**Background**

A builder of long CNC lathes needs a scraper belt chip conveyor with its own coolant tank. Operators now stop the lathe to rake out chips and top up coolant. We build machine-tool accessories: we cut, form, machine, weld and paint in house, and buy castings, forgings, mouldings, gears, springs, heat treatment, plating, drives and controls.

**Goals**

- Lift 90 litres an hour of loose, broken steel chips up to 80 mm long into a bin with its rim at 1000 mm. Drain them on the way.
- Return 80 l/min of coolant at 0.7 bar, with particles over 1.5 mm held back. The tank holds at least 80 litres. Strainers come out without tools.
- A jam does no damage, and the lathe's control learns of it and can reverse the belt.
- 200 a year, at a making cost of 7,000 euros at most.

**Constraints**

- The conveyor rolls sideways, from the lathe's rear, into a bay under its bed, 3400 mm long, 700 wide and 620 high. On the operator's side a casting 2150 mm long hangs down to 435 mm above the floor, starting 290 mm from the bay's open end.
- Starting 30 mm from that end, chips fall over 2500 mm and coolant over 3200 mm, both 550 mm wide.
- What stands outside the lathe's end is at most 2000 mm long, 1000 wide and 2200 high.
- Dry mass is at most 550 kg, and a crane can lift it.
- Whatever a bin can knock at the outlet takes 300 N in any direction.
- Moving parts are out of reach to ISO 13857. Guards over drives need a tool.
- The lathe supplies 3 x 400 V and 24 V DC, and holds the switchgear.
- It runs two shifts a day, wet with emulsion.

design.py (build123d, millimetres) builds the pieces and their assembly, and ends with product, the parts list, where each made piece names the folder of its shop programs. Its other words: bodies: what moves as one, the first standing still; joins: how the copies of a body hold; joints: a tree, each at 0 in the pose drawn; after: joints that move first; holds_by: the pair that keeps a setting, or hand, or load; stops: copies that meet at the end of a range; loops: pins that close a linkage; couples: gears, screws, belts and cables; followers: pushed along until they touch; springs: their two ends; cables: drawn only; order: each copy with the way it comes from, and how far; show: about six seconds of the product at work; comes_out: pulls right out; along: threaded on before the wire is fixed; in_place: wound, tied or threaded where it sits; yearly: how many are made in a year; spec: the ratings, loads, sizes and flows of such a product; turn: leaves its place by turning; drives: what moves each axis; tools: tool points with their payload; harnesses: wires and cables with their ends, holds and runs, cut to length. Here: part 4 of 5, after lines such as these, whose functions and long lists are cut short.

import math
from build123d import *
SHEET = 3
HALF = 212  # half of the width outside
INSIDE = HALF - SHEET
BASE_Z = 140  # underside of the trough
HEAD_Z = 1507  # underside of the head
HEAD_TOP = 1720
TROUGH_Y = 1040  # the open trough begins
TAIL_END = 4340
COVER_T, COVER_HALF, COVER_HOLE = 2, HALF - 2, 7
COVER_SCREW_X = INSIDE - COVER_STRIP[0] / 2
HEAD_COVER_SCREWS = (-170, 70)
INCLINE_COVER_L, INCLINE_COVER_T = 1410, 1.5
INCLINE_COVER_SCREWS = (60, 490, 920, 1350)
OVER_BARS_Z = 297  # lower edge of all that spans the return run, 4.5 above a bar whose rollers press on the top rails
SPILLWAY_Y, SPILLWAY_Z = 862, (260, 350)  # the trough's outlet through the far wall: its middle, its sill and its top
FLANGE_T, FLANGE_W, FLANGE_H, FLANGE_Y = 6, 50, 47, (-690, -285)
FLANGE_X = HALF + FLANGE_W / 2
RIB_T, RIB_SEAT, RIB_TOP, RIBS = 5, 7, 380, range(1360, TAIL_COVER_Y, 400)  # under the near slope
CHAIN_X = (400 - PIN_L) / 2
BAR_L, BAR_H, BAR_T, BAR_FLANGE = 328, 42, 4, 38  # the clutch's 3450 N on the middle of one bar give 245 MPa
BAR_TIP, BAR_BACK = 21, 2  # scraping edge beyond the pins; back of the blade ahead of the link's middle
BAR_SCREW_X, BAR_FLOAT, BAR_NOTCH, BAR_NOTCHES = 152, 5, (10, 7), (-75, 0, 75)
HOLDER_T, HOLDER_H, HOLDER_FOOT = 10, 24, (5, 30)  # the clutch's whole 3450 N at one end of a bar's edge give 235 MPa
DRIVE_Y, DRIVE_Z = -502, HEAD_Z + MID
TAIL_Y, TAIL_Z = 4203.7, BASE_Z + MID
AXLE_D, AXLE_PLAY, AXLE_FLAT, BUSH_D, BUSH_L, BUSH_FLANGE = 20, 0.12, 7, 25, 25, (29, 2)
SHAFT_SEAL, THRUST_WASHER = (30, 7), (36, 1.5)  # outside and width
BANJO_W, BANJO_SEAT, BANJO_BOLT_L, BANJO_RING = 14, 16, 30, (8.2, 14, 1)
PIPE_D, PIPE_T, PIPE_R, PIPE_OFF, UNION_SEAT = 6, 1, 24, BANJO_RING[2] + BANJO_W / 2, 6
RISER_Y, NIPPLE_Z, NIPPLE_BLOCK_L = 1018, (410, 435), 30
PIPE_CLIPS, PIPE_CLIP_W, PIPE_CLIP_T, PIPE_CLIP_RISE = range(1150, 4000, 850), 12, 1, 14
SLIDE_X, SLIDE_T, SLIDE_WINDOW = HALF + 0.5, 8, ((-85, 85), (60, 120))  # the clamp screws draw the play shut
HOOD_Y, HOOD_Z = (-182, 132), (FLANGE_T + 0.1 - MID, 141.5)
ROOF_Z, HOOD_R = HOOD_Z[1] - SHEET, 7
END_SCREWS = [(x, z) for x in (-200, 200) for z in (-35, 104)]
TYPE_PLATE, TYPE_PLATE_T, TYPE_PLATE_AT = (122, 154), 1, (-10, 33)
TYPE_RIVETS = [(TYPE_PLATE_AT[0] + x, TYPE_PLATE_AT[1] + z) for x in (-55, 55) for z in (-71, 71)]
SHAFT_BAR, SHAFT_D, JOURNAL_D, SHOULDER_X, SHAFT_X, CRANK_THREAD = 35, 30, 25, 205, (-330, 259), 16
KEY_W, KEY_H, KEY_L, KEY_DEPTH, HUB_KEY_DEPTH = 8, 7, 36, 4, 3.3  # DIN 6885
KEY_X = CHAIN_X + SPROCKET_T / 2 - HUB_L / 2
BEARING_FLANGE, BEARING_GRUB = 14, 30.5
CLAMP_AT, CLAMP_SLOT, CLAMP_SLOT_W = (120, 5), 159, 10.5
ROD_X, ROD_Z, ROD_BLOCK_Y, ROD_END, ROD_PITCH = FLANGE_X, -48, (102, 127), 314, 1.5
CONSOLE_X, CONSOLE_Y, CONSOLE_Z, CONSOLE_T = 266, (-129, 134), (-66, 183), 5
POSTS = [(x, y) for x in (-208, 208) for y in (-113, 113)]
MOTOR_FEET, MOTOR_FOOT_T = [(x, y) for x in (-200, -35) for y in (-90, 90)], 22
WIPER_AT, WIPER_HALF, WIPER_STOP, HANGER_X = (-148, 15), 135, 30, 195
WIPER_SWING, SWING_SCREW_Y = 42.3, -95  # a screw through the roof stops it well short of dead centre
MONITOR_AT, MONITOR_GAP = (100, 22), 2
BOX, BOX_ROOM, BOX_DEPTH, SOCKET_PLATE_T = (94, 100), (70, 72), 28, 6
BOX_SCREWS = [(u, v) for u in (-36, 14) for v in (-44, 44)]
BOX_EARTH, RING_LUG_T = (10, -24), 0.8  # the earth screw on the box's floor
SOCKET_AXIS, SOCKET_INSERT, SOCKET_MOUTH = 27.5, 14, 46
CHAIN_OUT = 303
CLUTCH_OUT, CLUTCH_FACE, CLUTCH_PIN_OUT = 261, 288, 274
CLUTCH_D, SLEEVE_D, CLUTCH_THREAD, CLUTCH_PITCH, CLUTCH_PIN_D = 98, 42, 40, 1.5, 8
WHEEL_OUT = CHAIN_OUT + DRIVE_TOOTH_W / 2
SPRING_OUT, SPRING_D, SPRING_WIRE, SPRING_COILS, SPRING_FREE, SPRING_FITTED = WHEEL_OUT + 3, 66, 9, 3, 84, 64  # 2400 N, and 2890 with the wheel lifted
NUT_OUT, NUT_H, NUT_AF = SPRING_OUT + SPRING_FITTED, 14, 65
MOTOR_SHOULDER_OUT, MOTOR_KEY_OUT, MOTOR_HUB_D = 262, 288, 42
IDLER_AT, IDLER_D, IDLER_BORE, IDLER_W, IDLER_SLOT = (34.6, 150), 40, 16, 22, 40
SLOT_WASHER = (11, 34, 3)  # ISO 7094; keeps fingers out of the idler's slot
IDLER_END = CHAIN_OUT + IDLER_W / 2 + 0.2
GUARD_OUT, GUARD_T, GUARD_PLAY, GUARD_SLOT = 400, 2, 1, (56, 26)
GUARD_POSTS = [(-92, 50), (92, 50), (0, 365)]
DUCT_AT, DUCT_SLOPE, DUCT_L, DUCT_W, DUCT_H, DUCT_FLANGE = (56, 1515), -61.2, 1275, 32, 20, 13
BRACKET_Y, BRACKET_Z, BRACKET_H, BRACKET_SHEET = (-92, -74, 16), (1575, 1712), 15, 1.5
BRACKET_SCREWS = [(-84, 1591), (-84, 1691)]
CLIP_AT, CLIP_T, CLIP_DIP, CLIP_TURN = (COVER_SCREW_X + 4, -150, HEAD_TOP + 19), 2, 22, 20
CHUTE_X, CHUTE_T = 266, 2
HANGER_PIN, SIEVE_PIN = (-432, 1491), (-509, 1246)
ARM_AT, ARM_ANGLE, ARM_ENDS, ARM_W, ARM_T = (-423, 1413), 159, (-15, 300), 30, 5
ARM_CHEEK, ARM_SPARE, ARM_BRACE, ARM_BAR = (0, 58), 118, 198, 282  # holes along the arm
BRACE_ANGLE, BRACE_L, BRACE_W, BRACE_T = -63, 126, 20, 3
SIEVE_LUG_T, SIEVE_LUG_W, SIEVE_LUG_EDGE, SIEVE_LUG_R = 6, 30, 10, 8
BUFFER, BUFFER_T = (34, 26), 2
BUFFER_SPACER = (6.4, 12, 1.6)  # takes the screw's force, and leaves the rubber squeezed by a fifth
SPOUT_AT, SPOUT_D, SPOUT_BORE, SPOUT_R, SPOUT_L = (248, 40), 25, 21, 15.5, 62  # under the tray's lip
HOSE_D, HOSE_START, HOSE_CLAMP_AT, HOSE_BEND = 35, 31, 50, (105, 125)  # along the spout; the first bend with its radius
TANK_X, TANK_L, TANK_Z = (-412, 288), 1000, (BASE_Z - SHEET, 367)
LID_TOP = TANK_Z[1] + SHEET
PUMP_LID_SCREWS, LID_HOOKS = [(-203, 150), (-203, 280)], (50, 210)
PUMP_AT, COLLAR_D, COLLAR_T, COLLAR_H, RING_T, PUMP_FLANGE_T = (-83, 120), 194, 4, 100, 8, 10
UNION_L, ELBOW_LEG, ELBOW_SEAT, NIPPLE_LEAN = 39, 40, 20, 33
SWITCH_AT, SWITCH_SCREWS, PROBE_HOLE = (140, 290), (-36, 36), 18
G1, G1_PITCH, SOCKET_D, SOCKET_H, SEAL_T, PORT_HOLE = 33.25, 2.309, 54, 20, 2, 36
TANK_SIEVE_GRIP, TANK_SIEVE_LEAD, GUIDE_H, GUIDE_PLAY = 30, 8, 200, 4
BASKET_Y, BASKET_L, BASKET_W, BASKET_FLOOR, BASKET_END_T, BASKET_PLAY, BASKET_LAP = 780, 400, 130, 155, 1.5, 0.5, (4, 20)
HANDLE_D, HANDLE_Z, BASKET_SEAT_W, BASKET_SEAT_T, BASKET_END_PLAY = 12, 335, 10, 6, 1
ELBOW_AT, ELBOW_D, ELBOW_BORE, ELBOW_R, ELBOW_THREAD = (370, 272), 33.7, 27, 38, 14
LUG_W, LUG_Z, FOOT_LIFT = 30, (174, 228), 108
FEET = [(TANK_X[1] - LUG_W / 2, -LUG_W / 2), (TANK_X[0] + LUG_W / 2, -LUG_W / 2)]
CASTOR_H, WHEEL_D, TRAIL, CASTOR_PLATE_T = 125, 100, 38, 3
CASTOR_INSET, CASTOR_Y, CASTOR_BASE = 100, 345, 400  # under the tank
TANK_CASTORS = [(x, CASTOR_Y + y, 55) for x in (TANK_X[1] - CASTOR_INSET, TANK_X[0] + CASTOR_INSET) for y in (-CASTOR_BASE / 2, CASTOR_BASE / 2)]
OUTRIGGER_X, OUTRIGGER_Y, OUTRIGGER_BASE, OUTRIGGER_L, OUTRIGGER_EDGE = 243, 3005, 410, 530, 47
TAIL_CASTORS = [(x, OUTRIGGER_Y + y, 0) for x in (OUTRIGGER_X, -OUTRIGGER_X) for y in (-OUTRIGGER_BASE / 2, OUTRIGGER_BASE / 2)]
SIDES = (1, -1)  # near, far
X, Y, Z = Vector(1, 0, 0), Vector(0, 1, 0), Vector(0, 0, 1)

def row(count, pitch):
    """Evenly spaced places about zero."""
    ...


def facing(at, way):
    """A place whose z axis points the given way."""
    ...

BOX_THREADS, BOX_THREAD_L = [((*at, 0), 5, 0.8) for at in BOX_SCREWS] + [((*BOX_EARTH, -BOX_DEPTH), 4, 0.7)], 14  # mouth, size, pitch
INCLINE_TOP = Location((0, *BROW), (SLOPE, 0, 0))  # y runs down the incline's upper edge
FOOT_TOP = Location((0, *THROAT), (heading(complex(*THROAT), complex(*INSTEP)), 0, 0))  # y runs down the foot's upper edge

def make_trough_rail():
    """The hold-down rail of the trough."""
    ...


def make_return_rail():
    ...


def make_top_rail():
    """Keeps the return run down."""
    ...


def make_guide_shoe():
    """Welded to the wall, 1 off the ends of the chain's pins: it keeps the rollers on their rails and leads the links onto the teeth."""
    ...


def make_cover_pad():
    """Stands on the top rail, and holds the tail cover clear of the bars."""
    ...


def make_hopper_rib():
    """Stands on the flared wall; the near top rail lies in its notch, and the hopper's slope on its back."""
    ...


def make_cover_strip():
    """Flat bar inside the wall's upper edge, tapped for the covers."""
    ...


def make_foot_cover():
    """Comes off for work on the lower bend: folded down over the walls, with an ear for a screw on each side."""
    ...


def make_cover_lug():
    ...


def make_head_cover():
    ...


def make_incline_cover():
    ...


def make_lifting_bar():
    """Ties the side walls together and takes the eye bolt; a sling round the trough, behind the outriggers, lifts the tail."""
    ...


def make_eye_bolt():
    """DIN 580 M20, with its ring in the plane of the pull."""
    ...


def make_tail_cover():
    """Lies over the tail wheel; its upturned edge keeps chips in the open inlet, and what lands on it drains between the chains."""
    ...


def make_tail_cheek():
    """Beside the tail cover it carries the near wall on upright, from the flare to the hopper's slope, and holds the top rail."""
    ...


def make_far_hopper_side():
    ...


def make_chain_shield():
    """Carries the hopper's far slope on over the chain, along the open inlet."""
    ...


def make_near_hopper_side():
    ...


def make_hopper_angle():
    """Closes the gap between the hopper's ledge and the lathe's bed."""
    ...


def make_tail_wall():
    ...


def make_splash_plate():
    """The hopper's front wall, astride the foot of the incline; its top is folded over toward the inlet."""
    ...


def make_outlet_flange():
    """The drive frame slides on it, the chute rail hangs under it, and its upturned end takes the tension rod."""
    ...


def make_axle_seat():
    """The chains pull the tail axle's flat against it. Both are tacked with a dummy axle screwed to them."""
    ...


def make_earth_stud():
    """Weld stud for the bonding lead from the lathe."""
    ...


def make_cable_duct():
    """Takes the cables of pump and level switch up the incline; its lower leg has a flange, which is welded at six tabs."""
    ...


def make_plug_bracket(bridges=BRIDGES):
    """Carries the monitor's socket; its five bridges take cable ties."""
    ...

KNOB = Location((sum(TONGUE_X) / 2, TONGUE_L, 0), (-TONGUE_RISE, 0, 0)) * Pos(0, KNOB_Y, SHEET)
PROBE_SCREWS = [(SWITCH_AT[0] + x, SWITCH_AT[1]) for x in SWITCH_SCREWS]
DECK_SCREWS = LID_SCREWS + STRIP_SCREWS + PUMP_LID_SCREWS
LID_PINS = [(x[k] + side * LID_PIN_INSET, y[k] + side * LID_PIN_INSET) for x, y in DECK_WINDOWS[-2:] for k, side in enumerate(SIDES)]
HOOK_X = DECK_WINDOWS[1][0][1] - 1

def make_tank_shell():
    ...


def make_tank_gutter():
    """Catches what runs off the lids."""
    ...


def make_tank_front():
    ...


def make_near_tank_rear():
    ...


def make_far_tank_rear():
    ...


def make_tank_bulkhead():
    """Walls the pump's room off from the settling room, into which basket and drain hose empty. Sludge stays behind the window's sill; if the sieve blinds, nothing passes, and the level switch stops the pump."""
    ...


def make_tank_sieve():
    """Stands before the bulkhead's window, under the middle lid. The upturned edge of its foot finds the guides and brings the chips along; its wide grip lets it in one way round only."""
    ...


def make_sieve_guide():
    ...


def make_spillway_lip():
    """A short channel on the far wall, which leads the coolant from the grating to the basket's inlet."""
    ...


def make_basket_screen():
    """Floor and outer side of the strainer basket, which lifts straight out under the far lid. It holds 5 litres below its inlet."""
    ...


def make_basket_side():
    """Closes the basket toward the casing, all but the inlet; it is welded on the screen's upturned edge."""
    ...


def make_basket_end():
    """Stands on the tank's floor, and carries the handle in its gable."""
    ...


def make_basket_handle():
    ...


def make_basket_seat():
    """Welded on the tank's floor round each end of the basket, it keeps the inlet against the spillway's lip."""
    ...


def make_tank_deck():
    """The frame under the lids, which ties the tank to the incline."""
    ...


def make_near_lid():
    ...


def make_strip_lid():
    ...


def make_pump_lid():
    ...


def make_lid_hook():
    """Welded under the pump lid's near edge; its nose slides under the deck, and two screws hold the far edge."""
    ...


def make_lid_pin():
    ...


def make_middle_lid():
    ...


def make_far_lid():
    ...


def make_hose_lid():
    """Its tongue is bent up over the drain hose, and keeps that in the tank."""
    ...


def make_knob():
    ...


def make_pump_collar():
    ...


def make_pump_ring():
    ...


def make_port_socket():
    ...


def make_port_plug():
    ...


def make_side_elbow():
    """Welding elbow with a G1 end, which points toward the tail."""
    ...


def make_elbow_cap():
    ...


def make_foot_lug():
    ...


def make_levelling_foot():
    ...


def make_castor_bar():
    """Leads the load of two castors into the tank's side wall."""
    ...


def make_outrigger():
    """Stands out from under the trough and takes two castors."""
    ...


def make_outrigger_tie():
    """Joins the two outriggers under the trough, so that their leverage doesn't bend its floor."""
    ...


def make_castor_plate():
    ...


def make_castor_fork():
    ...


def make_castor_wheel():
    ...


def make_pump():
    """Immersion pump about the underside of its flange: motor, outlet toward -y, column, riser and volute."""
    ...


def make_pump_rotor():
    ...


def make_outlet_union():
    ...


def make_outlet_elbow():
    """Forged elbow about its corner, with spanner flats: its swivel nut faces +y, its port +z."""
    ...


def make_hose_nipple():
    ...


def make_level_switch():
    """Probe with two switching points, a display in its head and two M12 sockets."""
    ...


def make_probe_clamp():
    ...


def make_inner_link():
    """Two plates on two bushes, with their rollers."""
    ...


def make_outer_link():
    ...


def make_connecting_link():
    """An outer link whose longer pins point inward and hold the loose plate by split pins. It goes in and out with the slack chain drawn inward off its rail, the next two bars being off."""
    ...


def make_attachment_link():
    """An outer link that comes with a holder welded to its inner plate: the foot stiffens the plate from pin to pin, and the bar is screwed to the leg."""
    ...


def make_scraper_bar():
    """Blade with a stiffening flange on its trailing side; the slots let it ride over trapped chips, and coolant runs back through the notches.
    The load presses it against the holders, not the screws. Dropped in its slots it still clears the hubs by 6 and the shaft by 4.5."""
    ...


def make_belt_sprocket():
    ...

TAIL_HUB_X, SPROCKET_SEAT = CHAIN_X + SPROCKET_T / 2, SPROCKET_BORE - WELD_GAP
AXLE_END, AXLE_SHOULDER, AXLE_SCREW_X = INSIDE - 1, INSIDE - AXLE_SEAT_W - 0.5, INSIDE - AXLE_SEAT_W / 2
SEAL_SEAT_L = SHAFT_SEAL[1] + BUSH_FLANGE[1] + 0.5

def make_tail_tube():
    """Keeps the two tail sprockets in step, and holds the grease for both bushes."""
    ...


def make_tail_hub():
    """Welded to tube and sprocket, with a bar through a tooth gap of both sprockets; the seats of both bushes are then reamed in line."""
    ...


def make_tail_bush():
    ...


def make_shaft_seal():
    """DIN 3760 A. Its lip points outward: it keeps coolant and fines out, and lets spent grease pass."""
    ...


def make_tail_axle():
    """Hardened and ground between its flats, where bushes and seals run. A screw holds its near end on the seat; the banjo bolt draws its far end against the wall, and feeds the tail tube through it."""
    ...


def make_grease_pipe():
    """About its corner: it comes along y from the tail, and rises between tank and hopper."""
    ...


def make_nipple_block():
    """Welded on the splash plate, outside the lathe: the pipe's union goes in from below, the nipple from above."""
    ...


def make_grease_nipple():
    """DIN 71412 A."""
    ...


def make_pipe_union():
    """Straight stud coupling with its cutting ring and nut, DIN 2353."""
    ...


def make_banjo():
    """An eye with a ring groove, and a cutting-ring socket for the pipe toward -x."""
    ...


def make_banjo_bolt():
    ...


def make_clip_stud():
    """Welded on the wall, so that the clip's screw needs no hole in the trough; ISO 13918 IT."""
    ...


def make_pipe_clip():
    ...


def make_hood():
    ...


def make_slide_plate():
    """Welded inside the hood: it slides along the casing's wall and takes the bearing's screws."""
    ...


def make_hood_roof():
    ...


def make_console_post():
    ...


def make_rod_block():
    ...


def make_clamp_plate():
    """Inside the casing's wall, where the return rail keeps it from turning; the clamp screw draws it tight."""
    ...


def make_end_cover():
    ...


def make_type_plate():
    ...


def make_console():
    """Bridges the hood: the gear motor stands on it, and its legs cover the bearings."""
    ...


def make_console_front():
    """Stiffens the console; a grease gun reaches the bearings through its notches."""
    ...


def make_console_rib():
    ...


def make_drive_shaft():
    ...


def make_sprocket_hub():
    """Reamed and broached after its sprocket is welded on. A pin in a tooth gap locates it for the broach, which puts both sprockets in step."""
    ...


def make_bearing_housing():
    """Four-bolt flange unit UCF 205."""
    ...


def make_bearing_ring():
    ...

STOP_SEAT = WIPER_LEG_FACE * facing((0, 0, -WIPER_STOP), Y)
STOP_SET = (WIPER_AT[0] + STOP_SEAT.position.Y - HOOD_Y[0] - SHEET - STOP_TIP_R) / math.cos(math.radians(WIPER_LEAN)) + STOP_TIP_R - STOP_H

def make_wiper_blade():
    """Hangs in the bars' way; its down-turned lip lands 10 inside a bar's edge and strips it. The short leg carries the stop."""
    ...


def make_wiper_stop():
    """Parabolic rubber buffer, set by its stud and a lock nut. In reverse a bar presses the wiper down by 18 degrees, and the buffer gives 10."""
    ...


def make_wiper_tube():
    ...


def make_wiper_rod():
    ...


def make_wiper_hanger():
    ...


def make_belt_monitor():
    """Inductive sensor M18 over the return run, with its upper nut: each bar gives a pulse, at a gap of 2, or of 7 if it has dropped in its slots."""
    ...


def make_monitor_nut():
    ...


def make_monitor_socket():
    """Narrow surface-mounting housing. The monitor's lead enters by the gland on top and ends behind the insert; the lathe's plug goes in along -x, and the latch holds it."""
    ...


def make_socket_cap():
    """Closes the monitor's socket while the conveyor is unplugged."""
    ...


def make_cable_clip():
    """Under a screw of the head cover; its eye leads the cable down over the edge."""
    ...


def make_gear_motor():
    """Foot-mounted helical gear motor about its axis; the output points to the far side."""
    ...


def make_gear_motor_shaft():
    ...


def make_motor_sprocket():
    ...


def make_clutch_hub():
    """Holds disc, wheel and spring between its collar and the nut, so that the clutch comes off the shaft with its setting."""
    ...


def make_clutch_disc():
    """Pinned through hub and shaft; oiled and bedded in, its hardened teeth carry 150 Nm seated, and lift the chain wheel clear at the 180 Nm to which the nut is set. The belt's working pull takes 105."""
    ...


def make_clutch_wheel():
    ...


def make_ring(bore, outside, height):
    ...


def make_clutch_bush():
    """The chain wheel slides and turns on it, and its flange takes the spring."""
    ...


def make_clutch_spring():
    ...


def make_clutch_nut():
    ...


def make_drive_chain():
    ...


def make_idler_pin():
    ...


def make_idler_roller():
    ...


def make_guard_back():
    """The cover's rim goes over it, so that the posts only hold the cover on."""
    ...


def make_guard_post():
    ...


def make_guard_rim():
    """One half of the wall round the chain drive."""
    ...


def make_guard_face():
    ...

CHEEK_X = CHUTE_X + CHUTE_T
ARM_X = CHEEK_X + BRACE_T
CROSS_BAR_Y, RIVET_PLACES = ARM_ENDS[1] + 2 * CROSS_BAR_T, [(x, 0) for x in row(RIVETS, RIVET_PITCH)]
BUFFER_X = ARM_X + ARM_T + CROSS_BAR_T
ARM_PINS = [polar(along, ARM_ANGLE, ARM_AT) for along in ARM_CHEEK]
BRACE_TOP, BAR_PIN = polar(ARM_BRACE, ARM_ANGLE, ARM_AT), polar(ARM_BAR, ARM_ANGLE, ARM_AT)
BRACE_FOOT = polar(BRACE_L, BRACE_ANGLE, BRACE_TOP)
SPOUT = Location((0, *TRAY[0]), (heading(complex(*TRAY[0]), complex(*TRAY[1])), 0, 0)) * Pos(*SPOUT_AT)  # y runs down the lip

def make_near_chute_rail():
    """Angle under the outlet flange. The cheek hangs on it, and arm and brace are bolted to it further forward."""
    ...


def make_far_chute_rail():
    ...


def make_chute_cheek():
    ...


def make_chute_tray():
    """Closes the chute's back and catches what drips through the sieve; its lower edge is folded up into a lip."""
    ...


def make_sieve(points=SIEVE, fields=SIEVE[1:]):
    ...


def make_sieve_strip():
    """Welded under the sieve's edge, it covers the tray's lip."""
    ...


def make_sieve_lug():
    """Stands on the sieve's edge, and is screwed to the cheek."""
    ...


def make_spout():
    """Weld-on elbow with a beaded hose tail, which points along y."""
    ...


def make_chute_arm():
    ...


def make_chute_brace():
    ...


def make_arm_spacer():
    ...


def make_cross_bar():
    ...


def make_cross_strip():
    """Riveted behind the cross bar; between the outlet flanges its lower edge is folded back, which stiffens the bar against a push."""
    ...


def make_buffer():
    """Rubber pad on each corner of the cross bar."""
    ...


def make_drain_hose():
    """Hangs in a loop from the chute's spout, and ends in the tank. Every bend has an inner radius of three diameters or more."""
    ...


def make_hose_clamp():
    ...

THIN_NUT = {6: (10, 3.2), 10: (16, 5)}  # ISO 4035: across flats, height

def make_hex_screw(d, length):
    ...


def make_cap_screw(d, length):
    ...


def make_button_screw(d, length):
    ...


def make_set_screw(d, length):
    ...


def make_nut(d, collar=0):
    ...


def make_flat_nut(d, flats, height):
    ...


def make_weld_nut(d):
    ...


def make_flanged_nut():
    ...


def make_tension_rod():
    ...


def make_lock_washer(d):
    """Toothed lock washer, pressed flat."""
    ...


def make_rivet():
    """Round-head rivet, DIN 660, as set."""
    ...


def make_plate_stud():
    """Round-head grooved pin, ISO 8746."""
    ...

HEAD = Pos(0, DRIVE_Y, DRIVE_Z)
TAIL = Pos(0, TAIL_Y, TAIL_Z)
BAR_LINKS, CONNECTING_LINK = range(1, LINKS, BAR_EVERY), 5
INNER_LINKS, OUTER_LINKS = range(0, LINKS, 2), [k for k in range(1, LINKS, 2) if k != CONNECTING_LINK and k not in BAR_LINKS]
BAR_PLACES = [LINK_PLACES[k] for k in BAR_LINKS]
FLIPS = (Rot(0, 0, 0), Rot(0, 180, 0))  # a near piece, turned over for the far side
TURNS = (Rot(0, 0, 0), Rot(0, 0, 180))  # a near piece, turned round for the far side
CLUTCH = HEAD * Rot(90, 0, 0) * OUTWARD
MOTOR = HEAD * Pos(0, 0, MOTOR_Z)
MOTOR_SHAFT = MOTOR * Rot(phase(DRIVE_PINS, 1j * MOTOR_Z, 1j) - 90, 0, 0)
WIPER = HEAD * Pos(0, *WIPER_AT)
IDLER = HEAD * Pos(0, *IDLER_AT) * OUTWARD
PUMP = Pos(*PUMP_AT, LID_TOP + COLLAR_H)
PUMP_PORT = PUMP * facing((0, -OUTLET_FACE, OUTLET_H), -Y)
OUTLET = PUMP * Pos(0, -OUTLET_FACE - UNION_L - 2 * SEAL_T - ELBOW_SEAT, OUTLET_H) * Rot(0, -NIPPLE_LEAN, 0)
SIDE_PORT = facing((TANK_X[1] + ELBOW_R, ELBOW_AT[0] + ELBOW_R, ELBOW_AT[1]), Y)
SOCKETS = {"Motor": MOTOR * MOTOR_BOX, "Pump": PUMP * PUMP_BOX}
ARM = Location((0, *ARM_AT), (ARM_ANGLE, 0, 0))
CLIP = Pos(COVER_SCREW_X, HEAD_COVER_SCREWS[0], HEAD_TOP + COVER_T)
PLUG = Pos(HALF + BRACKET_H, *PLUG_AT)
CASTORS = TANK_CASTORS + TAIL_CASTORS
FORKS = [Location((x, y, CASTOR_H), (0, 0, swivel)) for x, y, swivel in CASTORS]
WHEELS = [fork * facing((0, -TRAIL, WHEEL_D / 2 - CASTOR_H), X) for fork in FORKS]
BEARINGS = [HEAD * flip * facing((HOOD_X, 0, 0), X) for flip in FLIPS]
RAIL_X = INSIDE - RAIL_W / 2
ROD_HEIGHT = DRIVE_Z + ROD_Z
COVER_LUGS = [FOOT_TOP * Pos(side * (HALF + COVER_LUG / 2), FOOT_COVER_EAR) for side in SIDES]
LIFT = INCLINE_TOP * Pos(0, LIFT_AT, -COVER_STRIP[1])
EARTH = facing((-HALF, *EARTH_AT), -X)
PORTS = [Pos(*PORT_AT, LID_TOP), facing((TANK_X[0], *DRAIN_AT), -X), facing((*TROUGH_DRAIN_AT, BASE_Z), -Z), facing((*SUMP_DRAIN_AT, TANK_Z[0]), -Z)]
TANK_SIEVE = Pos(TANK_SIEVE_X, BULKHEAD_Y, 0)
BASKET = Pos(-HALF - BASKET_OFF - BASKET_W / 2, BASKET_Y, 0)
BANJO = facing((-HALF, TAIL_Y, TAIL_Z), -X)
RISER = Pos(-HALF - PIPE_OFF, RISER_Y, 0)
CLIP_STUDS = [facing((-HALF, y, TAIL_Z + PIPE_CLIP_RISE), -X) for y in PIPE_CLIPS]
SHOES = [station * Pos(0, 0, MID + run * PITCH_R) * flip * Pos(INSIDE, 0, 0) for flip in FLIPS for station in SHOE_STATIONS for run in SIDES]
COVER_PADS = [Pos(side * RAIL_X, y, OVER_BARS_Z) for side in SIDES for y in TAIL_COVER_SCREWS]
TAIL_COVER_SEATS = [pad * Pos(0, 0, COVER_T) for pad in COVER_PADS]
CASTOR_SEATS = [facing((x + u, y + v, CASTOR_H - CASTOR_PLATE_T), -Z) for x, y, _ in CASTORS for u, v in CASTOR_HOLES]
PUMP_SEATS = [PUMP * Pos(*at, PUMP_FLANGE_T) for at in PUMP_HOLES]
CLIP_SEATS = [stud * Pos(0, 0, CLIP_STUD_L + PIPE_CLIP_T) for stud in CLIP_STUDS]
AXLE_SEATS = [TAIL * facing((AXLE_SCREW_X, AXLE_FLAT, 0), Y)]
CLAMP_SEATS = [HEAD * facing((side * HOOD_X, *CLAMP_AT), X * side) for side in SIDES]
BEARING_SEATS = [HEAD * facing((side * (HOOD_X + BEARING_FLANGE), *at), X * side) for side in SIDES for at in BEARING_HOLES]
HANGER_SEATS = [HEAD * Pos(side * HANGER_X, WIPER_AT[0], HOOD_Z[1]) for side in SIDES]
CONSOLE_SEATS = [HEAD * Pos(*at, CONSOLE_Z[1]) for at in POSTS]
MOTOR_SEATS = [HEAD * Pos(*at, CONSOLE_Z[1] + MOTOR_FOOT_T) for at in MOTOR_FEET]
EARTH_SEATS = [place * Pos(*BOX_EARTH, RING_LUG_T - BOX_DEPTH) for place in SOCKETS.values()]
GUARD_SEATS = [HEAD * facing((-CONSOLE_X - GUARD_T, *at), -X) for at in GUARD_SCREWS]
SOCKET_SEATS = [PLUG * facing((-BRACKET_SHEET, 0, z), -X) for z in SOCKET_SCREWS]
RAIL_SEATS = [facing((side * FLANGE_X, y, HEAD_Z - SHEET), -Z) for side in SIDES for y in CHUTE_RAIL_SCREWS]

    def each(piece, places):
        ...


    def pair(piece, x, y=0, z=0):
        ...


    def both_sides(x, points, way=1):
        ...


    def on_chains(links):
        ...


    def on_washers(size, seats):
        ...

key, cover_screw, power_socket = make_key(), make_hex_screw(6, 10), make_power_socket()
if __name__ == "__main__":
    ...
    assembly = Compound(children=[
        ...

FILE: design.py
        *pair(make_trough_rail(), RAIL_X),  # Trough rail
        *pair(make_return_rail(), RAIL_X),  # Return rail

        *pair(make_top_rail(), RAIL_X),  # Top rail
        *each(make_guide_shoe(), SHOES),  # Guide shoe
        *each(make_cover_pad(), COVER_PADS),  # Cover pad
        *each(make_hopper_rib(), [Pos(0, y, 0) for y in RIBS]),  # Hopper rib
        *pair(make_cover_strip(), COVER_SCREW_X),  # Cover strip
        LIFT * make_lifting_bar(),  # Lifting bar-1
        LIFT * make_eye_bolt(),  # Eye bolt-1
        *pair(make_axle_seat(), AXLE_SCREW_X, TAIL_Y, TAIL_Z),  # Axle seat
        *each(make_cover_lug(), COVER_LUGS),  # Cover lug
        FOOT_TOP * make_foot_cover(),  # Foot cover-1
        Location() * make_far_hopper_side(),  # Far hopper side-1
        Location() * make_chain_shield(),  # Chain shield-1
        Location() * make_near_hopper_side(),  # Near hopper side-1
        Location() * make_tail_cheek(),  # Tail cheek-1
        Location() * make_hopper_angle(),  # Hopper angle-1
        Pos(0, TAIL_END - SHEET, 0) * make_tail_wall(),  # Tail wall-1
        Pos(0, TROUGH_Y - SHEET, 0) * make_splash_plate(),  # Splash plate-1
        *pair(make_outlet_flange(), FLANGE_X, 0, HEAD_Z),  # Outlet flange
        Location((HALF, *DUCT_AT), (DUCT_SLOPE, 0, 0)) * make_cable_duct(),  # Cable duct-1
        Pos(0, 0, HEAD_TOP) * make_head_cover(),  # Head cover-1
        INCLINE_TOP * make_incline_cover(),  # Incline cover-1
        Pos(0, 0, OVER_BARS_Z) * make_tail_cover(),  # Tail cover-1
        *each(cover_screw, [Pos(side * COVER_SCREW_X, y, HEAD_TOP + COVER_T + CLIP_T * (side > 0 > y)) for side in SIDES for y in HEAD_COVER_SCREWS]),  # Cover screw
        *each(cover_screw, [INCLINE_TOP * Pos(side * COVER_SCREW_X, y, INCLINE_COVER_T) for side in SIDES for y in INCLINE_COVER_SCREWS]),  # Cover screw
        *each(cover_screw, [lug * Pos(0, 0, COVER_T) for lug in COVER_LUGS]),  # Cover screw
        *each(make_lock_washer(5), TAIL_COVER_SEATS),  # Tail cover washer
        *each(make_hex_screw(5, 8), on_washers(5, TAIL_COVER_SEATS)),  # Tail cover screw
        EARTH * make_earth_stud(),  # Earth stud-1
        EARTH * Pos(0, 0, 3) * make_ring(6.4, 12, 1.6),  # Earth washer-1
        EARTH * Pos(0, 0, 4.6) * make_nut(6),  # Earth nut-1

        Location() * make_tank_shell(),  # Tank shell-1
        *each(make_tank_gutter(), [Pos(x, TANK_L / 2, 0) * turn for x, turn in zip(TANK_X[::-1], TURNS)]),  # Tank gutter
        Location() * make_tank_front(),  # Tank front-1
        Pos(0, TANK_L - SHEET, 0) * make_near_tank_rear(),  # Near tank rear-1
        Pos(0, TANK_L - SHEET, 0) * make_far_tank_rear(),  # Far tank rear-1
        Location() * make_tank_bulkhead(),  # Tank bulkhead-1
        *each(make_sieve_guide(), [TANK_SIEVE * Pos(0, 0, BASE_Z + GUIDE_H / 2) * flip for flip in FLIPS]),  # Sieve guide
        TANK_SIEVE * make_tank_sieve(),  # Tank sieve-1
        Pos(-HALF, SPILLWAY_Y, 0) * make_spillway_lip(),  # Spillway lip-1
        *each(make_basket_seat(), [BASKET * turn for turn in TURNS]),  # Basket seat
        BASKET * make_basket_screen(),  # Basket screen-1
        BASKET * make_basket_side(),  # Basket side-1
        *each(make_basket_end(), [BASKET * Pos(0, y, 0) for y in row(2, BASKET_L - BASKET_END_T)]),  # Basket end
        BASKET * Pos(0, 0, HANDLE_Z) * make_basket_handle(),  # Basket handle-1
        Pos(0, 0, TANK_Z[1]) * make_tank_deck(),  # Tank deck-1
        Pos(0, 0, TANK_Z[1]) * make_near_lid(),  # Near lid-1
        Pos(0, 0, TANK_Z[1]) * make_strip_lid(),  # Strip lid-1
        Pos(0, 0, TANK_Z[1]) * make_pump_lid(),  # Pump lid-1
        Pos(0, 0, TANK_Z[1]) * make_middle_lid(),  # Middle lid-1
        Pos(0, 0, TANK_Z[1]) * make_far_lid(),  # Far lid-1
        *each(make_flanged_nut(), [facing((*at, TANK_Z[1] - SHEET), -Z) for at in DECK_SCREWS]),  # Lid nut
        *each(make_button_screw(5, 12), [Pos(*at, LID_TOP) for at in DECK_SCREWS]),  # Lid screw
        *each(make_lid_hook(), [Pos(HOOK_X, y, TANK_Z[1]) for y in LID_HOOKS]),  # Lid hook
        *each(make_lid_pin(), [Pos(*at, TANK_Z[1]) for at in LID_PINS]),  # Lid pin
        Pos(0, 0, TANK_Z[1]) * make_hose_lid(),  # Hose lid-1
        Pos(0, 0, TANK_Z[1]) * KNOB * make_knob(),  # Knob-1
        Pos(0, 0, TANK_Z[1]) * KNOB * facing((0, 0, -SHEET), -Z) * make_nut(6),  # Knob nut-1
        Pos(*PUMP_AT, LID_TOP) * make_pump_collar(),  # Pump collar-1
        PUMP * make_pump_ring(),  # Pump ring-1
        *each(make_port_socket(), PORTS),  # Port socket
        *each(make_ring(33.3, 39, SEAL_T), [*[port * Pos(0, 0, SOCKET_H) for port in PORTS], PUMP_PORT, OUTLET * Pos(0, 0, ELBOW_LEG)]),  # Sealing ring
        *each(make_ring(24.3, 30, SEAL_T), [SIDE_PORT * Pos(0, 0, ELBOW_THREAD), PUMP_PORT * Pos(0, 0, SEAL_T + UNION_L)]),  # Face sealing ring
        *each(make_port_plug(), [port * Pos(0, 0, SOCKET_H + SEAL_T) for port in PORTS]),  # Port plug
        Pos(TANK_X[1], *ELBOW_AT) * make_side_elbow(),  # Side elbow-1
        SIDE_PORT * Pos(0, 0, SEAL_T) * make_elbow_cap(),  # Elbow cap-1
        *each(make_foot_lug(), [Pos(*at, LUG_Z[0]) for at in FEET]),  # Foot lug
        *each(make_levelling_foot(), [Pos(*at, FOOT_LIFT) for at in FEET]),  # Levelling foot
        *each(make_nut(16), [facing((*at, LUG_Z[0]), -Z) for at in FEET]),  # Foot nut
        *each(make_castor_bar(), [Pos(x, CASTOR_Y, CASTOR_H) * turn for (x, *_), turn in zip(TANK_CASTORS[::2], TURNS)]),  # Castor bar
        *each(make_outrigger(), [Pos(0, OUTRIGGER_Y, CASTOR_H) * turn * Pos(OUTRIGGER_X, 0, 0) for turn in TURNS]),  # Outrigger
        *each(make_outrigger_tie(), [Pos(0, y, (CASTOR_H + BASE_Z) / 2) for _, y, _ in TAIL_CASTORS[:2]]),  # Outrigger tie
        *each(make_castor_plate(), [Pos(x, y, CASTOR_H) for x, y, _ in CASTORS]),  # Castor plate
        *each(make_castor_fork(), FORKS),  # Castor fork
        *each(make_castor_wheel(), WHEELS),  # Castor wheel
        *each(make_lock_washer(8), CASTOR_SEATS),  # Castor washer
        *each(make_hex_screw(8, 14), on_washers(8, CASTOR_SEATS)),  # Castor screw

        PUMP * make_pump(),  # Pump-1
        PUMP * make_pump_rotor(),  # Pump rotor-1
        SOCKETS["Pump"] * power_socket,  # Pump socket-1
        *each(make_lock_washer(6), PUMP_SEATS),  # Pump washer
        *each(make_cap_screw(6, 18), on_washers(6, PUMP_SEATS)),  # Pump screw
        PUMP_PORT * Pos(0, 0, SEAL_T) * make_outlet_union(),  # Outlet union-1
        OUTLET * make_outlet_elbow(),  # Outlet elbow-1
        OUTLET * Pos(0, 0, ELBOW_LEG + SEAL_T) * make_hose_nipple(),  # Hose nipple-1
        Pos(*SWITCH_AT, LID_TOP) * make_level_switch(),  # Level switch-1
        Pos(*SWITCH_AT, LID_TOP) * make_probe_clamp(),  # Probe clamp-1
        *each(make_flanged_nut(), [facing((*at, TANK_Z[1]), -Z) for at in PROBE_SCREWS]),  # Probe nut
        *each(make_cap_screw(5, 12), [Pos(*at, LID_TOP + SHEET) for at in PROBE_SCREWS]),  # Probe screw

        *each(make_inner_link(), on_chains(INNER_LINKS)),  # Inner chain link
        *each(make_outer_link(), on_chains(OUTER_LINKS)),  # Outer chain link
        *each(make_connecting_link(), on_chains([CONNECTING_LINK])),  # Connecting chain link
        *each(make_attachment_link(), on_chains(BAR_LINKS)),  # Attachment chain link
        *each(make_scraper_bar(), BAR_PLACES),  # Scraper bar
        *each(make_hex_screw(8, 30), [place * facing((side * BAR_SCREW_X, BAR_BACK + BAR_T, 0), Y) for side in SIDES for place in BAR_PLACES]),  # Bar screw
        *each(make_nut(8, 2.4), [place * facing((side * BAR_SCREW_X, BAR_BACK - HOLDER_T, 0), -Y) for side in SIDES for place in BAR_PLACES]),  # Bar nut
        *each(make_belt_sprocket(), [hub * facing((side * CHAIN_X, 0, 0), X) for hub in (HEAD, TAIL) for side in SIDES]),  # Belt sprocket
        TAIL * facing((0, 0, 0), X) * make_tail_tube(),  # Tail tube-1
        *each(make_tail_hub(), both_sides(TAIL_HUB_X, [(TAIL_Y, TAIL_Z)])),  # Tail hub
        *each(make_tail_bush(), both_sides(TAIL_HUB_X - SEAL_SEAT_L, [(TAIL_Y, TAIL_Z)])),  # Tail bush
        *each(make_shaft_seal(), both_sides(TAIL_HUB_X - SEAL_SEAT_L + BUSH_FLANGE[1], [(TAIL_Y, TAIL_Z)])),  # Shaft seal
        *each(make_ring(AXLE_D, *THRUST_WASHER), both_sides(TAIL_HUB_X, [(TAIL_Y, TAIL_Z)])),  # Thrust washer
        TAIL * make_tail_axle(),  # Tail axle-1
        *each(make_lock_washer(6), AXLE_SEATS),  # Axle washer
        *each(make_cap_screw(6, 30), on_washers(6, AXLE_SEATS)),  # Axle screw
        *each(make_ring(*BANJO_RING), [BANJO, BANJO * Pos(0, 0, PIPE_OFF + BANJO_W / 2)]),  # Banjo sealing ring
        BANJO * Pos(0, 0, PIPE_OFF) * make_banjo(),  # Banjo-1
        BANJO * Pos(0, 0, 2 * PIPE_OFF) * make_banjo_bolt(),  # Banjo bolt-1
        RISER * Pos(0, 0, TAIL_Z) * make_grease_pipe(),  # Grease pipe-1
        RISER * make_nipple_block(),  # Nipple block-1
        RISER * facing((0, 0, NIPPLE_Z[0]), -Z) * make_pipe_union(),  # Pipe union-1
        RISER * Pos(0, 0, NIPPLE_Z[1]) * make_grease_nipple(),  # Grease nipple-1
        *each(make_clip_stud(), CLIP_STUDS),  # Clip stud
        *each(make_pipe_clip(), [Pos(-HALF - PIPE_OFF, y, TAIL_Z) for y in PIPE_CLIPS]),  # Pipe clip
        *each(make_lock_washer(5), CLIP_SEATS),  # Clip washer
        *each(make_hex_screw(5, 8), on_washers(5, CLIP_SEATS)),  # Clip screw

        HEAD * make_hood(),  # Hood-1
        *pair(make_slide_plate(), SLIDE_X + SLIDE_T / 2, DRIVE_Y, DRIVE_Z),  # Slide plate
        HEAD * make_hood_roof(),  # Hood roof-1
        *each(make_console_post(), [HEAD * Pos(*at, HOOD_Z[1]) for at in POSTS]),  # Console post
        *each(make_rod_block(), [HEAD * Pos(0, 0, ROD_Z) * flip for flip in FLIPS]),  # Rod block
        *each(make_weld_nut(8), [HEAD * facing((x, HOOD_Y[0] + SHEET, z), Y) for x, z in END_SCREWS]),  # Weld nut
        *each(make_tension_rod(), [HEAD * facing((side * ROD_X, ROD_END, ROD_Z), Y) for side in SIDES]),  # Tension rod
        *each(make_flat_nut(10, *THIN_NUT[10]), [HEAD * facing((side * ROD_X, ROD_BLOCK_Y[1], ROD_Z), Y) for side in SIDES]),  # Rod lock nut
        *each(make_nut(10), [facing((side * ROD_X, FLANGE_Y[1] - FLANGE_T, ROD_HEIGHT), -Y) for side in SIDES]),  # Tension nut
        *each(make_nut(10), [facing((side * ROD_X, FLANGE_Y[1], ROD_HEIGHT), Y) for side in SIDES]),  # Tension nut
        *each(make_lock_washer(10), CLAMP_SEATS),  # Clamp washer
        *each(make_hex_screw(10, 25), on_washers(10, CLAMP_SEATS)),  # Clamp screw
        *each(make_clamp_plate(), [HEAD * place for place in both_sides(INSIDE, [CLAMP_AT])]),  # Clamp plate
        *each(make_bearing_housing(), BEARINGS),  # Bearing housing
        *each(make_bearing_ring(), BEARINGS),  # Bearing ring
        *each(make_set_screw(6, 6), [place * facing((JOURNAL_D / 2 + 6, 0, BEARING_GRUB), X) for place in BEARINGS]),  # Bearing set screw
        *each(make_lock_washer(10), BEARING_SEATS),  # Bearing washer
        *each(make_hex_screw(10, 25), on_washers(10, BEARING_SEATS)),  # Bearing screw
        HEAD * make_drive_shaft(),  # Drive shaft-1
        *each(make_sprocket_hub(), [HEAD * turn * Pos(KEY_X, 0, 0) for turn in TURNS]),  # Sprocket hub
        *pair(key, KEY_X, DRIVE_Y, DRIVE_Z + SHAFT_D / 2 - KEY_DEPTH),  # Key
        MOTOR_SHAFT * Pos(-MOTOR_KEY_OUT, 0, JOURNAL_D / 2 - KEY_DEPTH) * key,  # Key-3
        *pair(make_set_screw(6, 6), KEY_X, DRIVE_Y, DRIVE_Z + SHAFT_D / 2 - KEY_DEPTH + KEY_H + 6),  # Set screw
        MOTOR_SHAFT * Pos(-MOTOR_KEY_OUT, 0, JOURNAL_D / 2 - KEY_DEPTH + KEY_H + 6) * make_set_screw(6, 6),  # Set screw-3
        CLUTCH * facing((0, CLUTCH_THREAD / 2 + 10, NUT_OUT + NUT_H / 2), Y) * make_set_screw(6, 10),  # Clutch set screw-1
        WIPER * make_wiper_blade(),  # Wiper blade-1
        WIPER * make_wiper_tube(),  # Wiper tube-1
        WIPER * make_wiper_rod(),  # Wiper rod-1
        *each(make_wiper_hanger(), [WIPER * Pos(side * HANGER_X, 0, 0) for side in SIDES]),  # Wiper hanger
        *each(make_lock_washer(6), HANGER_SEATS),  # Hanger washer
        *each(make_hex_screw(6, 16), on_washers(6, HANGER_SEATS)),  # Hanger screw
        WIPER * STOP_SEAT * facing((0, 0, -STOP_SET), -Z) * make_wiper_stop(),  # Wiper stop-1
        WIPER * STOP_SEAT * make_nut(6),  # Wiper nut-1
        HEAD * Pos(0, SWING_SCREW_Y, HOOD_Z[1]) * make_hex_screw(8, 80),  # Swing screw-1
        HEAD * facing((0, SWING_SCREW_Y, ROOF_Z), -Z) * make_nut(8, 2.4),  # Swing nut-1
        HEAD * Pos(0, HOOD_Y[0], 0) * make_end_cover(),  # End cover-1
        *each(make_ring(8.4, 16, 1.6), [HEAD * facing((x, HOOD_Y[0] - COVER_T, z), -Y) for x, z in END_SCREWS]),  # End cover washer
        *each(make_cap_screw(8, 16), [HEAD * facing((x, HOOD_Y[0] - COVER_T - 1.6, z), -Y) for x, z in END_SCREWS]),  # End cover screw
        HEAD * Pos(0, HOOD_Y[0] - COVER_T, 0) * make_type_plate(),  # Type plate-1
        *each(make_plate_stud(), [HEAD * facing((x, HOOD_Y[0] - COVER_T - TYPE_PLATE_T, z), -Y) for x, z in TYPE_RIVETS]),  # Plate stud

        HEAD * make_console(),  # Console-1
        HEAD * Pos(0, CONSOLE_Y[0], 0) * make_console_front(),  # Console front-1
        HEAD * Pos(0, CONSOLE_Y[1], 0) * make_console_rib(),  # Console rib-1
        *each(make_lock_washer(8), CONSOLE_SEATS),  # Console washer
        *each(make_hex_screw(8, 20), on_washers(8, CONSOLE_SEATS)),  # Console screw
        MOTOR * make_gear_motor(),  # Gear motor-1
        MOTOR_SHAFT * make_gear_motor_shaft(),  # Gear motor shaft-1
        SOCKETS["Motor"] * power_socket,  # Motor socket-1
        *each(make_cap_screw(5, 16), [place * Pos(*at, SOCKET_PLATE_T) for place in SOCKETS.values() for at in BOX_SCREWS]),  # Terminal box screw
        *each(make_lock_washer(4), EARTH_SEATS),  # Earth lock washer
        *each(make_cap_screw(4, 10), on_washers(4, EARTH_SEATS)),  # Earth screw
        *each(make_lock_washer(10), MOTOR_SEATS),  # Motor washer
        *each(make_hex_screw(10, 40), on_washers(10, MOTOR_SEATS)),  # Motor screw
        *each(make_weld_nut(10), [HEAD * facing((*at, CONSOLE_Z[1] - CONSOLE_T), -Z) for at in MOTOR_FEET]),  # Motor nut
        MOTOR_SHAFT * Pos(-MOTOR_KEY_OUT, 0, 0) * make_motor_sprocket(),  # Motor sprocket-1
        CLUTCH * make_clutch_hub(),  # Clutch hub-1
        CLUTCH * make_clutch_disc(),  # Clutch disc-1
        HEAD * Pos(-CLUTCH_PIN_OUT, 0, -27.5) * make_ring(5, CLUTCH_PIN_D, 55),  # Spring pin-1
        CLUTCH * make_clutch_wheel(),  # Clutch wheel-1
        CLUTCH * Pos(0, 0, WHEEL_OUT) * make_clutch_bush(),  # Clutch bush-1
        CLUTCH * Pos(0, 0, SPRING_OUT) * make_clutch_spring(),  # Clutch spring-1
        CLUTCH * Pos(0, 0, NUT_OUT) * make_clutch_nut(),  # Clutch nut-1
        HEAD * Pos(-CHAIN_OUT, 0, 0) * make_drive_chain(),  # Drive chain-1
        IDLER * make_idler_pin(),  # Idler pin-1
        IDLER * Pos(0, 0, CHAIN_OUT) * make_idler_roller(),  # Idler roller-1
        IDLER * Pos(0, 0, IDLER_END) * make_ring(10.5, 20, 2),  # Idler washer-1
        IDLER * Pos(0, 0, IDLER_END + 2) * make_hex_screw(10, 75),  # Idler screw-1
        HEAD * facing((CONSOLE_T - CONSOLE_X, *IDLER_AT), X) * make_ring(*SLOT_WASHER),  # Slot washer-1
        HEAD * facing((CONSOLE_T - CONSOLE_X + SLOT_WASHER[2], *IDLER_AT), X) * make_nut(10, 3),  # Idler nut-1
        HEAD * Pos(-CONSOLE_X, 0, 0) * make_guard_back(),  # Guard back-1
        *each(make_guard_post(), [HEAD * facing((-CONSOLE_X - GUARD_T, *at), -X) for at in GUARD_POSTS]),  # Guard post
        *each(make_lock_washer(5), GUARD_SEATS),  # Guard back washer
        *each(make_hex_screw(5, 8), on_washers(5, GUARD_SEATS)),  # Guard back screw
        *each(make_guard_rim(), [HEAD * Pos(-(GUARD_OUT - GUARD_T + CONSOLE_X) / 2, 0, 0) * turn for turn in TURNS]),  # Guard rim
        HEAD * Pos(-GUARD_OUT, 0, 0) * make_guard_face(),  # Guard face-1
        *each(make_button_screw(6, 12), [HEAD * facing((-GUARD_OUT, *at), -X) for at in GUARD_POSTS]),  # Guard screw

        HEAD * Pos(*MONITOR_AT, HOOD_Z[1]) * make_belt_monitor(),  # Belt monitor-1

        HEAD * Pos(*MONITOR_AT, ROOF_Z) * make_monitor_nut(),  # Monitor nut-1
        CLIP * make_cable_clip(),  # Cable clip-1
        Pos(HALF, 0, 0) * make_plug_bracket(),  # Plug bracket-1
        *each(make_flanged_nut(), [facing((INSIDE, *at), -X) for at in BRACKET_SCREWS]),  # Bracket nut
        *each(make_cap_screw(5, 10), [facing((HALF + BRACKET_SHEET, *at), X) for at in BRACKET_SCREWS]),  # Bracket screw
        PLUG * make_monitor_socket(),  # Monitor socket-1
        *each(make_lock_washer(4), SOCKET_SEATS),  # Socket washer
        *each(make_cap_screw(4, 8), on_washers(4, SOCKET_SEATS)),  # Socket screw
        PLUG * make_socket_cap(),  # Socket cap-1

        Location() * make_near_chute_rail(),  # Near chute rail-1
        Location() * make_far_chute_rail(),  # Far chute rail-1
        *each(make_lock_washer(6), RAIL_SEATS),  # Rail washer
        *each(make_hex_screw(6, 10), on_washers(6, RAIL_SEATS)),  # Rail screw
        *pair(make_chute_cheek(), CHUTE_X + CHUTE_T / 2),  # Chute cheek
        Location() * make_chute_tray(),  # Chute tray-1
        Location() * make_sieve(),  # Sieve-1
        Location() * make_sieve_strip(),  # Sieve strip-1
        *pair(make_sieve_lug(), CHUTE_X - SIEVE_LUG_T / 2),  # Sieve lug
        *each(make_button_screw(6, 8), both_sides(CHEEK_X, [SIEVE_PIN])),  # Sieve screw
        SPOUT * make_spout(),  # Spout-1
        *each(make_chute_arm(), [Pos(side * (ARM_X + ARM_T / 2), 0, 0) * ARM for side in SIDES]),  # Chute arm
        *each(make_chute_brace(), [Location((side * (CHEEK_X + BRACE_T / 2), *BRACE_TOP), (BRACE_ANGLE, 0, 0)) for side in SIDES]),  # Chute brace
        *each(make_arm_spacer(), both_sides(CHEEK_X, ARM_PINS)),  # Arm spacer
        ARM * make_cross_bar(),  # Cross bar-1
        ARM * Pos(0, ARM_ENDS[1], 0) * make_cross_strip(),  # Cross strip-1
        *each(make_rivet(), [ARM * facing((x, CROSS_BAR_Y, z), Y) for x, z in RIVET_PLACES]),  # Rivet
        *each(make_buffer(), [ARM * facing((side * (BUFFER_X + BUFFER_T / 2), ARM_BAR, 0), X) for side in SIDES]),  # Buffer
        *each(make_ring(*BUFFER_SPACER), both_sides(BUFFER_X, [BAR_PIN])),  # Buffer spacer
        *each(make_ring(6.4, 18, 1.6), both_sides(ARM_X + ARM_T, ARM_PINS) + both_sides(BUFFER_X + BUFFER_SPACER[2], [BAR_PIN])),  # Arm washer
        *each(make_button_screw(6, 20), both_sides(ARM_X + ARM_T + 1.6, ARM_PINS)),  # Arm screw
        *each(make_button_screw(6, 16), both_sides(BUFFER_X + BUFFER_SPACER[2] + 1.6, [BAR_PIN])),  # Cross bar screw
        *each(make_flat_nut(6, *THIN_NUT[6]), both_sides(ARM_X, [BAR_PIN], -1)),  # Cross bar nut
        *each(make_ring(6.6, 22, CHUTE_T), both_sides(CHUTE_X, [BRACE_TOP])),  # Brace washer
        *each(make_button_screw(6, 25), both_sides(ARM_X + ARM_T, [BRACE_TOP])),  # Brace screw
        *each(make_button_screw(6, 16), both_sides(ARM_X, [BRACE_FOOT]) + both_sides(CHEEK_X, [HANGER_PIN])),  # Chute screw
        *each(make_nut(6, 1.8), both_sides(CHUTE_X, [*ARM_PINS, BRACE_FOOT], -1) + both_sides(CHUTE_X - SHEET, [HANGER_PIN], -1) + both_sides(CHUTE_X - SHEET, [BRACE_TOP], -1)),  # Chute nut
        Location() * make_drain_hose(),  # Drain hose-1
        SPOUT * facing((0, HOSE_CLAMP_AT, -SPOUT_R), Y) * make_hose_clamp(),  # Hose clamp-1
    ])


# ================================================================ Product

def copies(name, *numbers):
    """Copies by their numbers; a single number n stands for 1 to n."""
    return [f"{name}-{k}" for k in (range(1, numbers[0] + 1) if len(numbers) == 1 else numbers)]


def ones(*names):
    return [f"{name}-1" for name in names]


def made(material, finish, *names, **more):
    return {name: {"folder": name.lower().replace(" ", "_"), "material": material, "finish": finish, **more} for name in names}


def bought(what, finish, grams, *threads, material="mild steel S235", **more):
    return {"bought": what, "finish": finish, "material": material, "grams": grams, **({"threads": list(threads)} if threads else {}), **more}


def thread(male, d, pitch, start, end):
    start, end = (at if isinstance(at, tuple) else (0, 0, at) for at in (start, end))
    return {"male": male, "d": d, "pitch": pitch, "from": start, "to": end}


def box_threads(place):
    return [thread(False, size, pitch, *(tuple((place * Pos(*at) * Pos(0, 0, z)).position) for z in (0, -BOX_THREAD_L))) for at, size, pitch in BOX_THREADS]


def motor_wiring(name, motor, screw, amps):
    """From the socket's contacts to the floor of the terminal box: the three phases and the winding's thermal protector, and the earth wire to a screw of its own."""
    def inside(*points):
        return [(place * Pos(*at)).position for at in points]

    place = SOCKETS[name]
    ahead, side, up = (axis.direction for axis in (place.x_axis, place.y_axis, place.z_axis))
    start, *way, end = inside((SOCKET_INSERT, 3, SOCKET_AXIS), (-18, 12, -8), (10, 20, -12), (20, 0, -BOX_DEPTH))
    contact, *loop, lug = inside((SOCKET_INSERT, BOX_EARTH[1], SOCKET_AXIS), (-16, -24, 14), (2, -20, -4), (-24, -22, -18), (*BOX_EARTH, -BOX_DEPTH))
    cores = [("U", "brown", amps), ("V", "black", amps), ("W", "grey", amps), ("TH1", "white", 0.1), ("TH2", "white", 0.1)]
    return [{"name": f"{name} leads", "after": motor,
             "ends": {"socket": {"on": f"{name} socket-1", "by": "ferrule", "at": start, "out": -ahead, "row": side, "pitch": 6},
                      "winding": {"on": motor, "by": "lead", "at": end, "out": up, "row": ahead, "pitch": 3}},
             "runs": [["socket", 120, *way, "winding"]],
             "wires": [[f"{name} {net}", f"socket.{pin}", f"winding.{pin}", f"0.75 mm2 {colour}", load] for pin, (net, colour, load) in enumerate(cores, 1)]},
            {"name": f"{name} earth", "after": screw,
             "ends": {"socket": {"on": f"{name} socket-1", "by": "ferrule", "at": contact, "out": -ahead},
                      "case": {"on": motor, "by": "ring M4", "at": lug, "out": -ahead, "row": up}},
             "runs": [["socket", 120, *loop, "case"]],
             "wires": [["PE", "socket.1", "case.1", "0.75 mm2 green-yellow"]]}]


def welded(piece, *others):
    """MAG fillet and butt welds; those of trough and tank are continuous. Nuts are tacked, and pins and studs are stud-welded."""
    return [[piece, other, "weld"] for other in others]


def hinge(name, on, place, axis, **more):
    return {"name": name, "type": "hinge", "on": on, "moves": name, "at": place.position, "axis": axis, **more}


def put(what, way=None, travel=60):
    return {"put": [what] if isinstance(what, str) else what, **({} if way is None else {"from": way, "travel": travel})}


def put_sides(name, count=2, way=1, travel=60, first=0):
    """The first half of the copies from the near side, the others from the far side."""
    return [put([f"{name}-{first + s * count // 2 + k + 1}" for k in range(count // 2)], X * (side * way), travel) for s, side in enumerate(SIDES)]


def put_locked(name, count, way, travel=60):
    """Lock washers, then their screws."""
    return [put(copies(f"{name} {part}", count), way, travel) for part in ("washer", "screw")]


def group(name, *steps):
    return {"group": name, "steps": list(steps)}


def rail_steps(name):
    return [{"put": [f"{name}-{k}"], "path": [X * (-60 * side), Z * 600]} for k, side in enumerate(SIDES, 1)]


LINK_ROWS = {"Inner": INNER_LINKS, "Outer": OUTER_LINKS, "Attachment": BAR_LINKS, "Connecting": [CONNECTING_LINK]}


def link(k, s):
    """The copy that is link k of the near (0) or far (1) chain."""
    name, links = next((name, links) for name, links in LINK_ROWS.items() if k in links)
    return f"{name} chain link-{s * len(links) + links.index(k) + 1}"


def at_bar(name, k):
    return [f"{name}-{s * len(BAR_LINKS) + BAR_LINKS.index(k) + 1}" for s in (0, 1)]
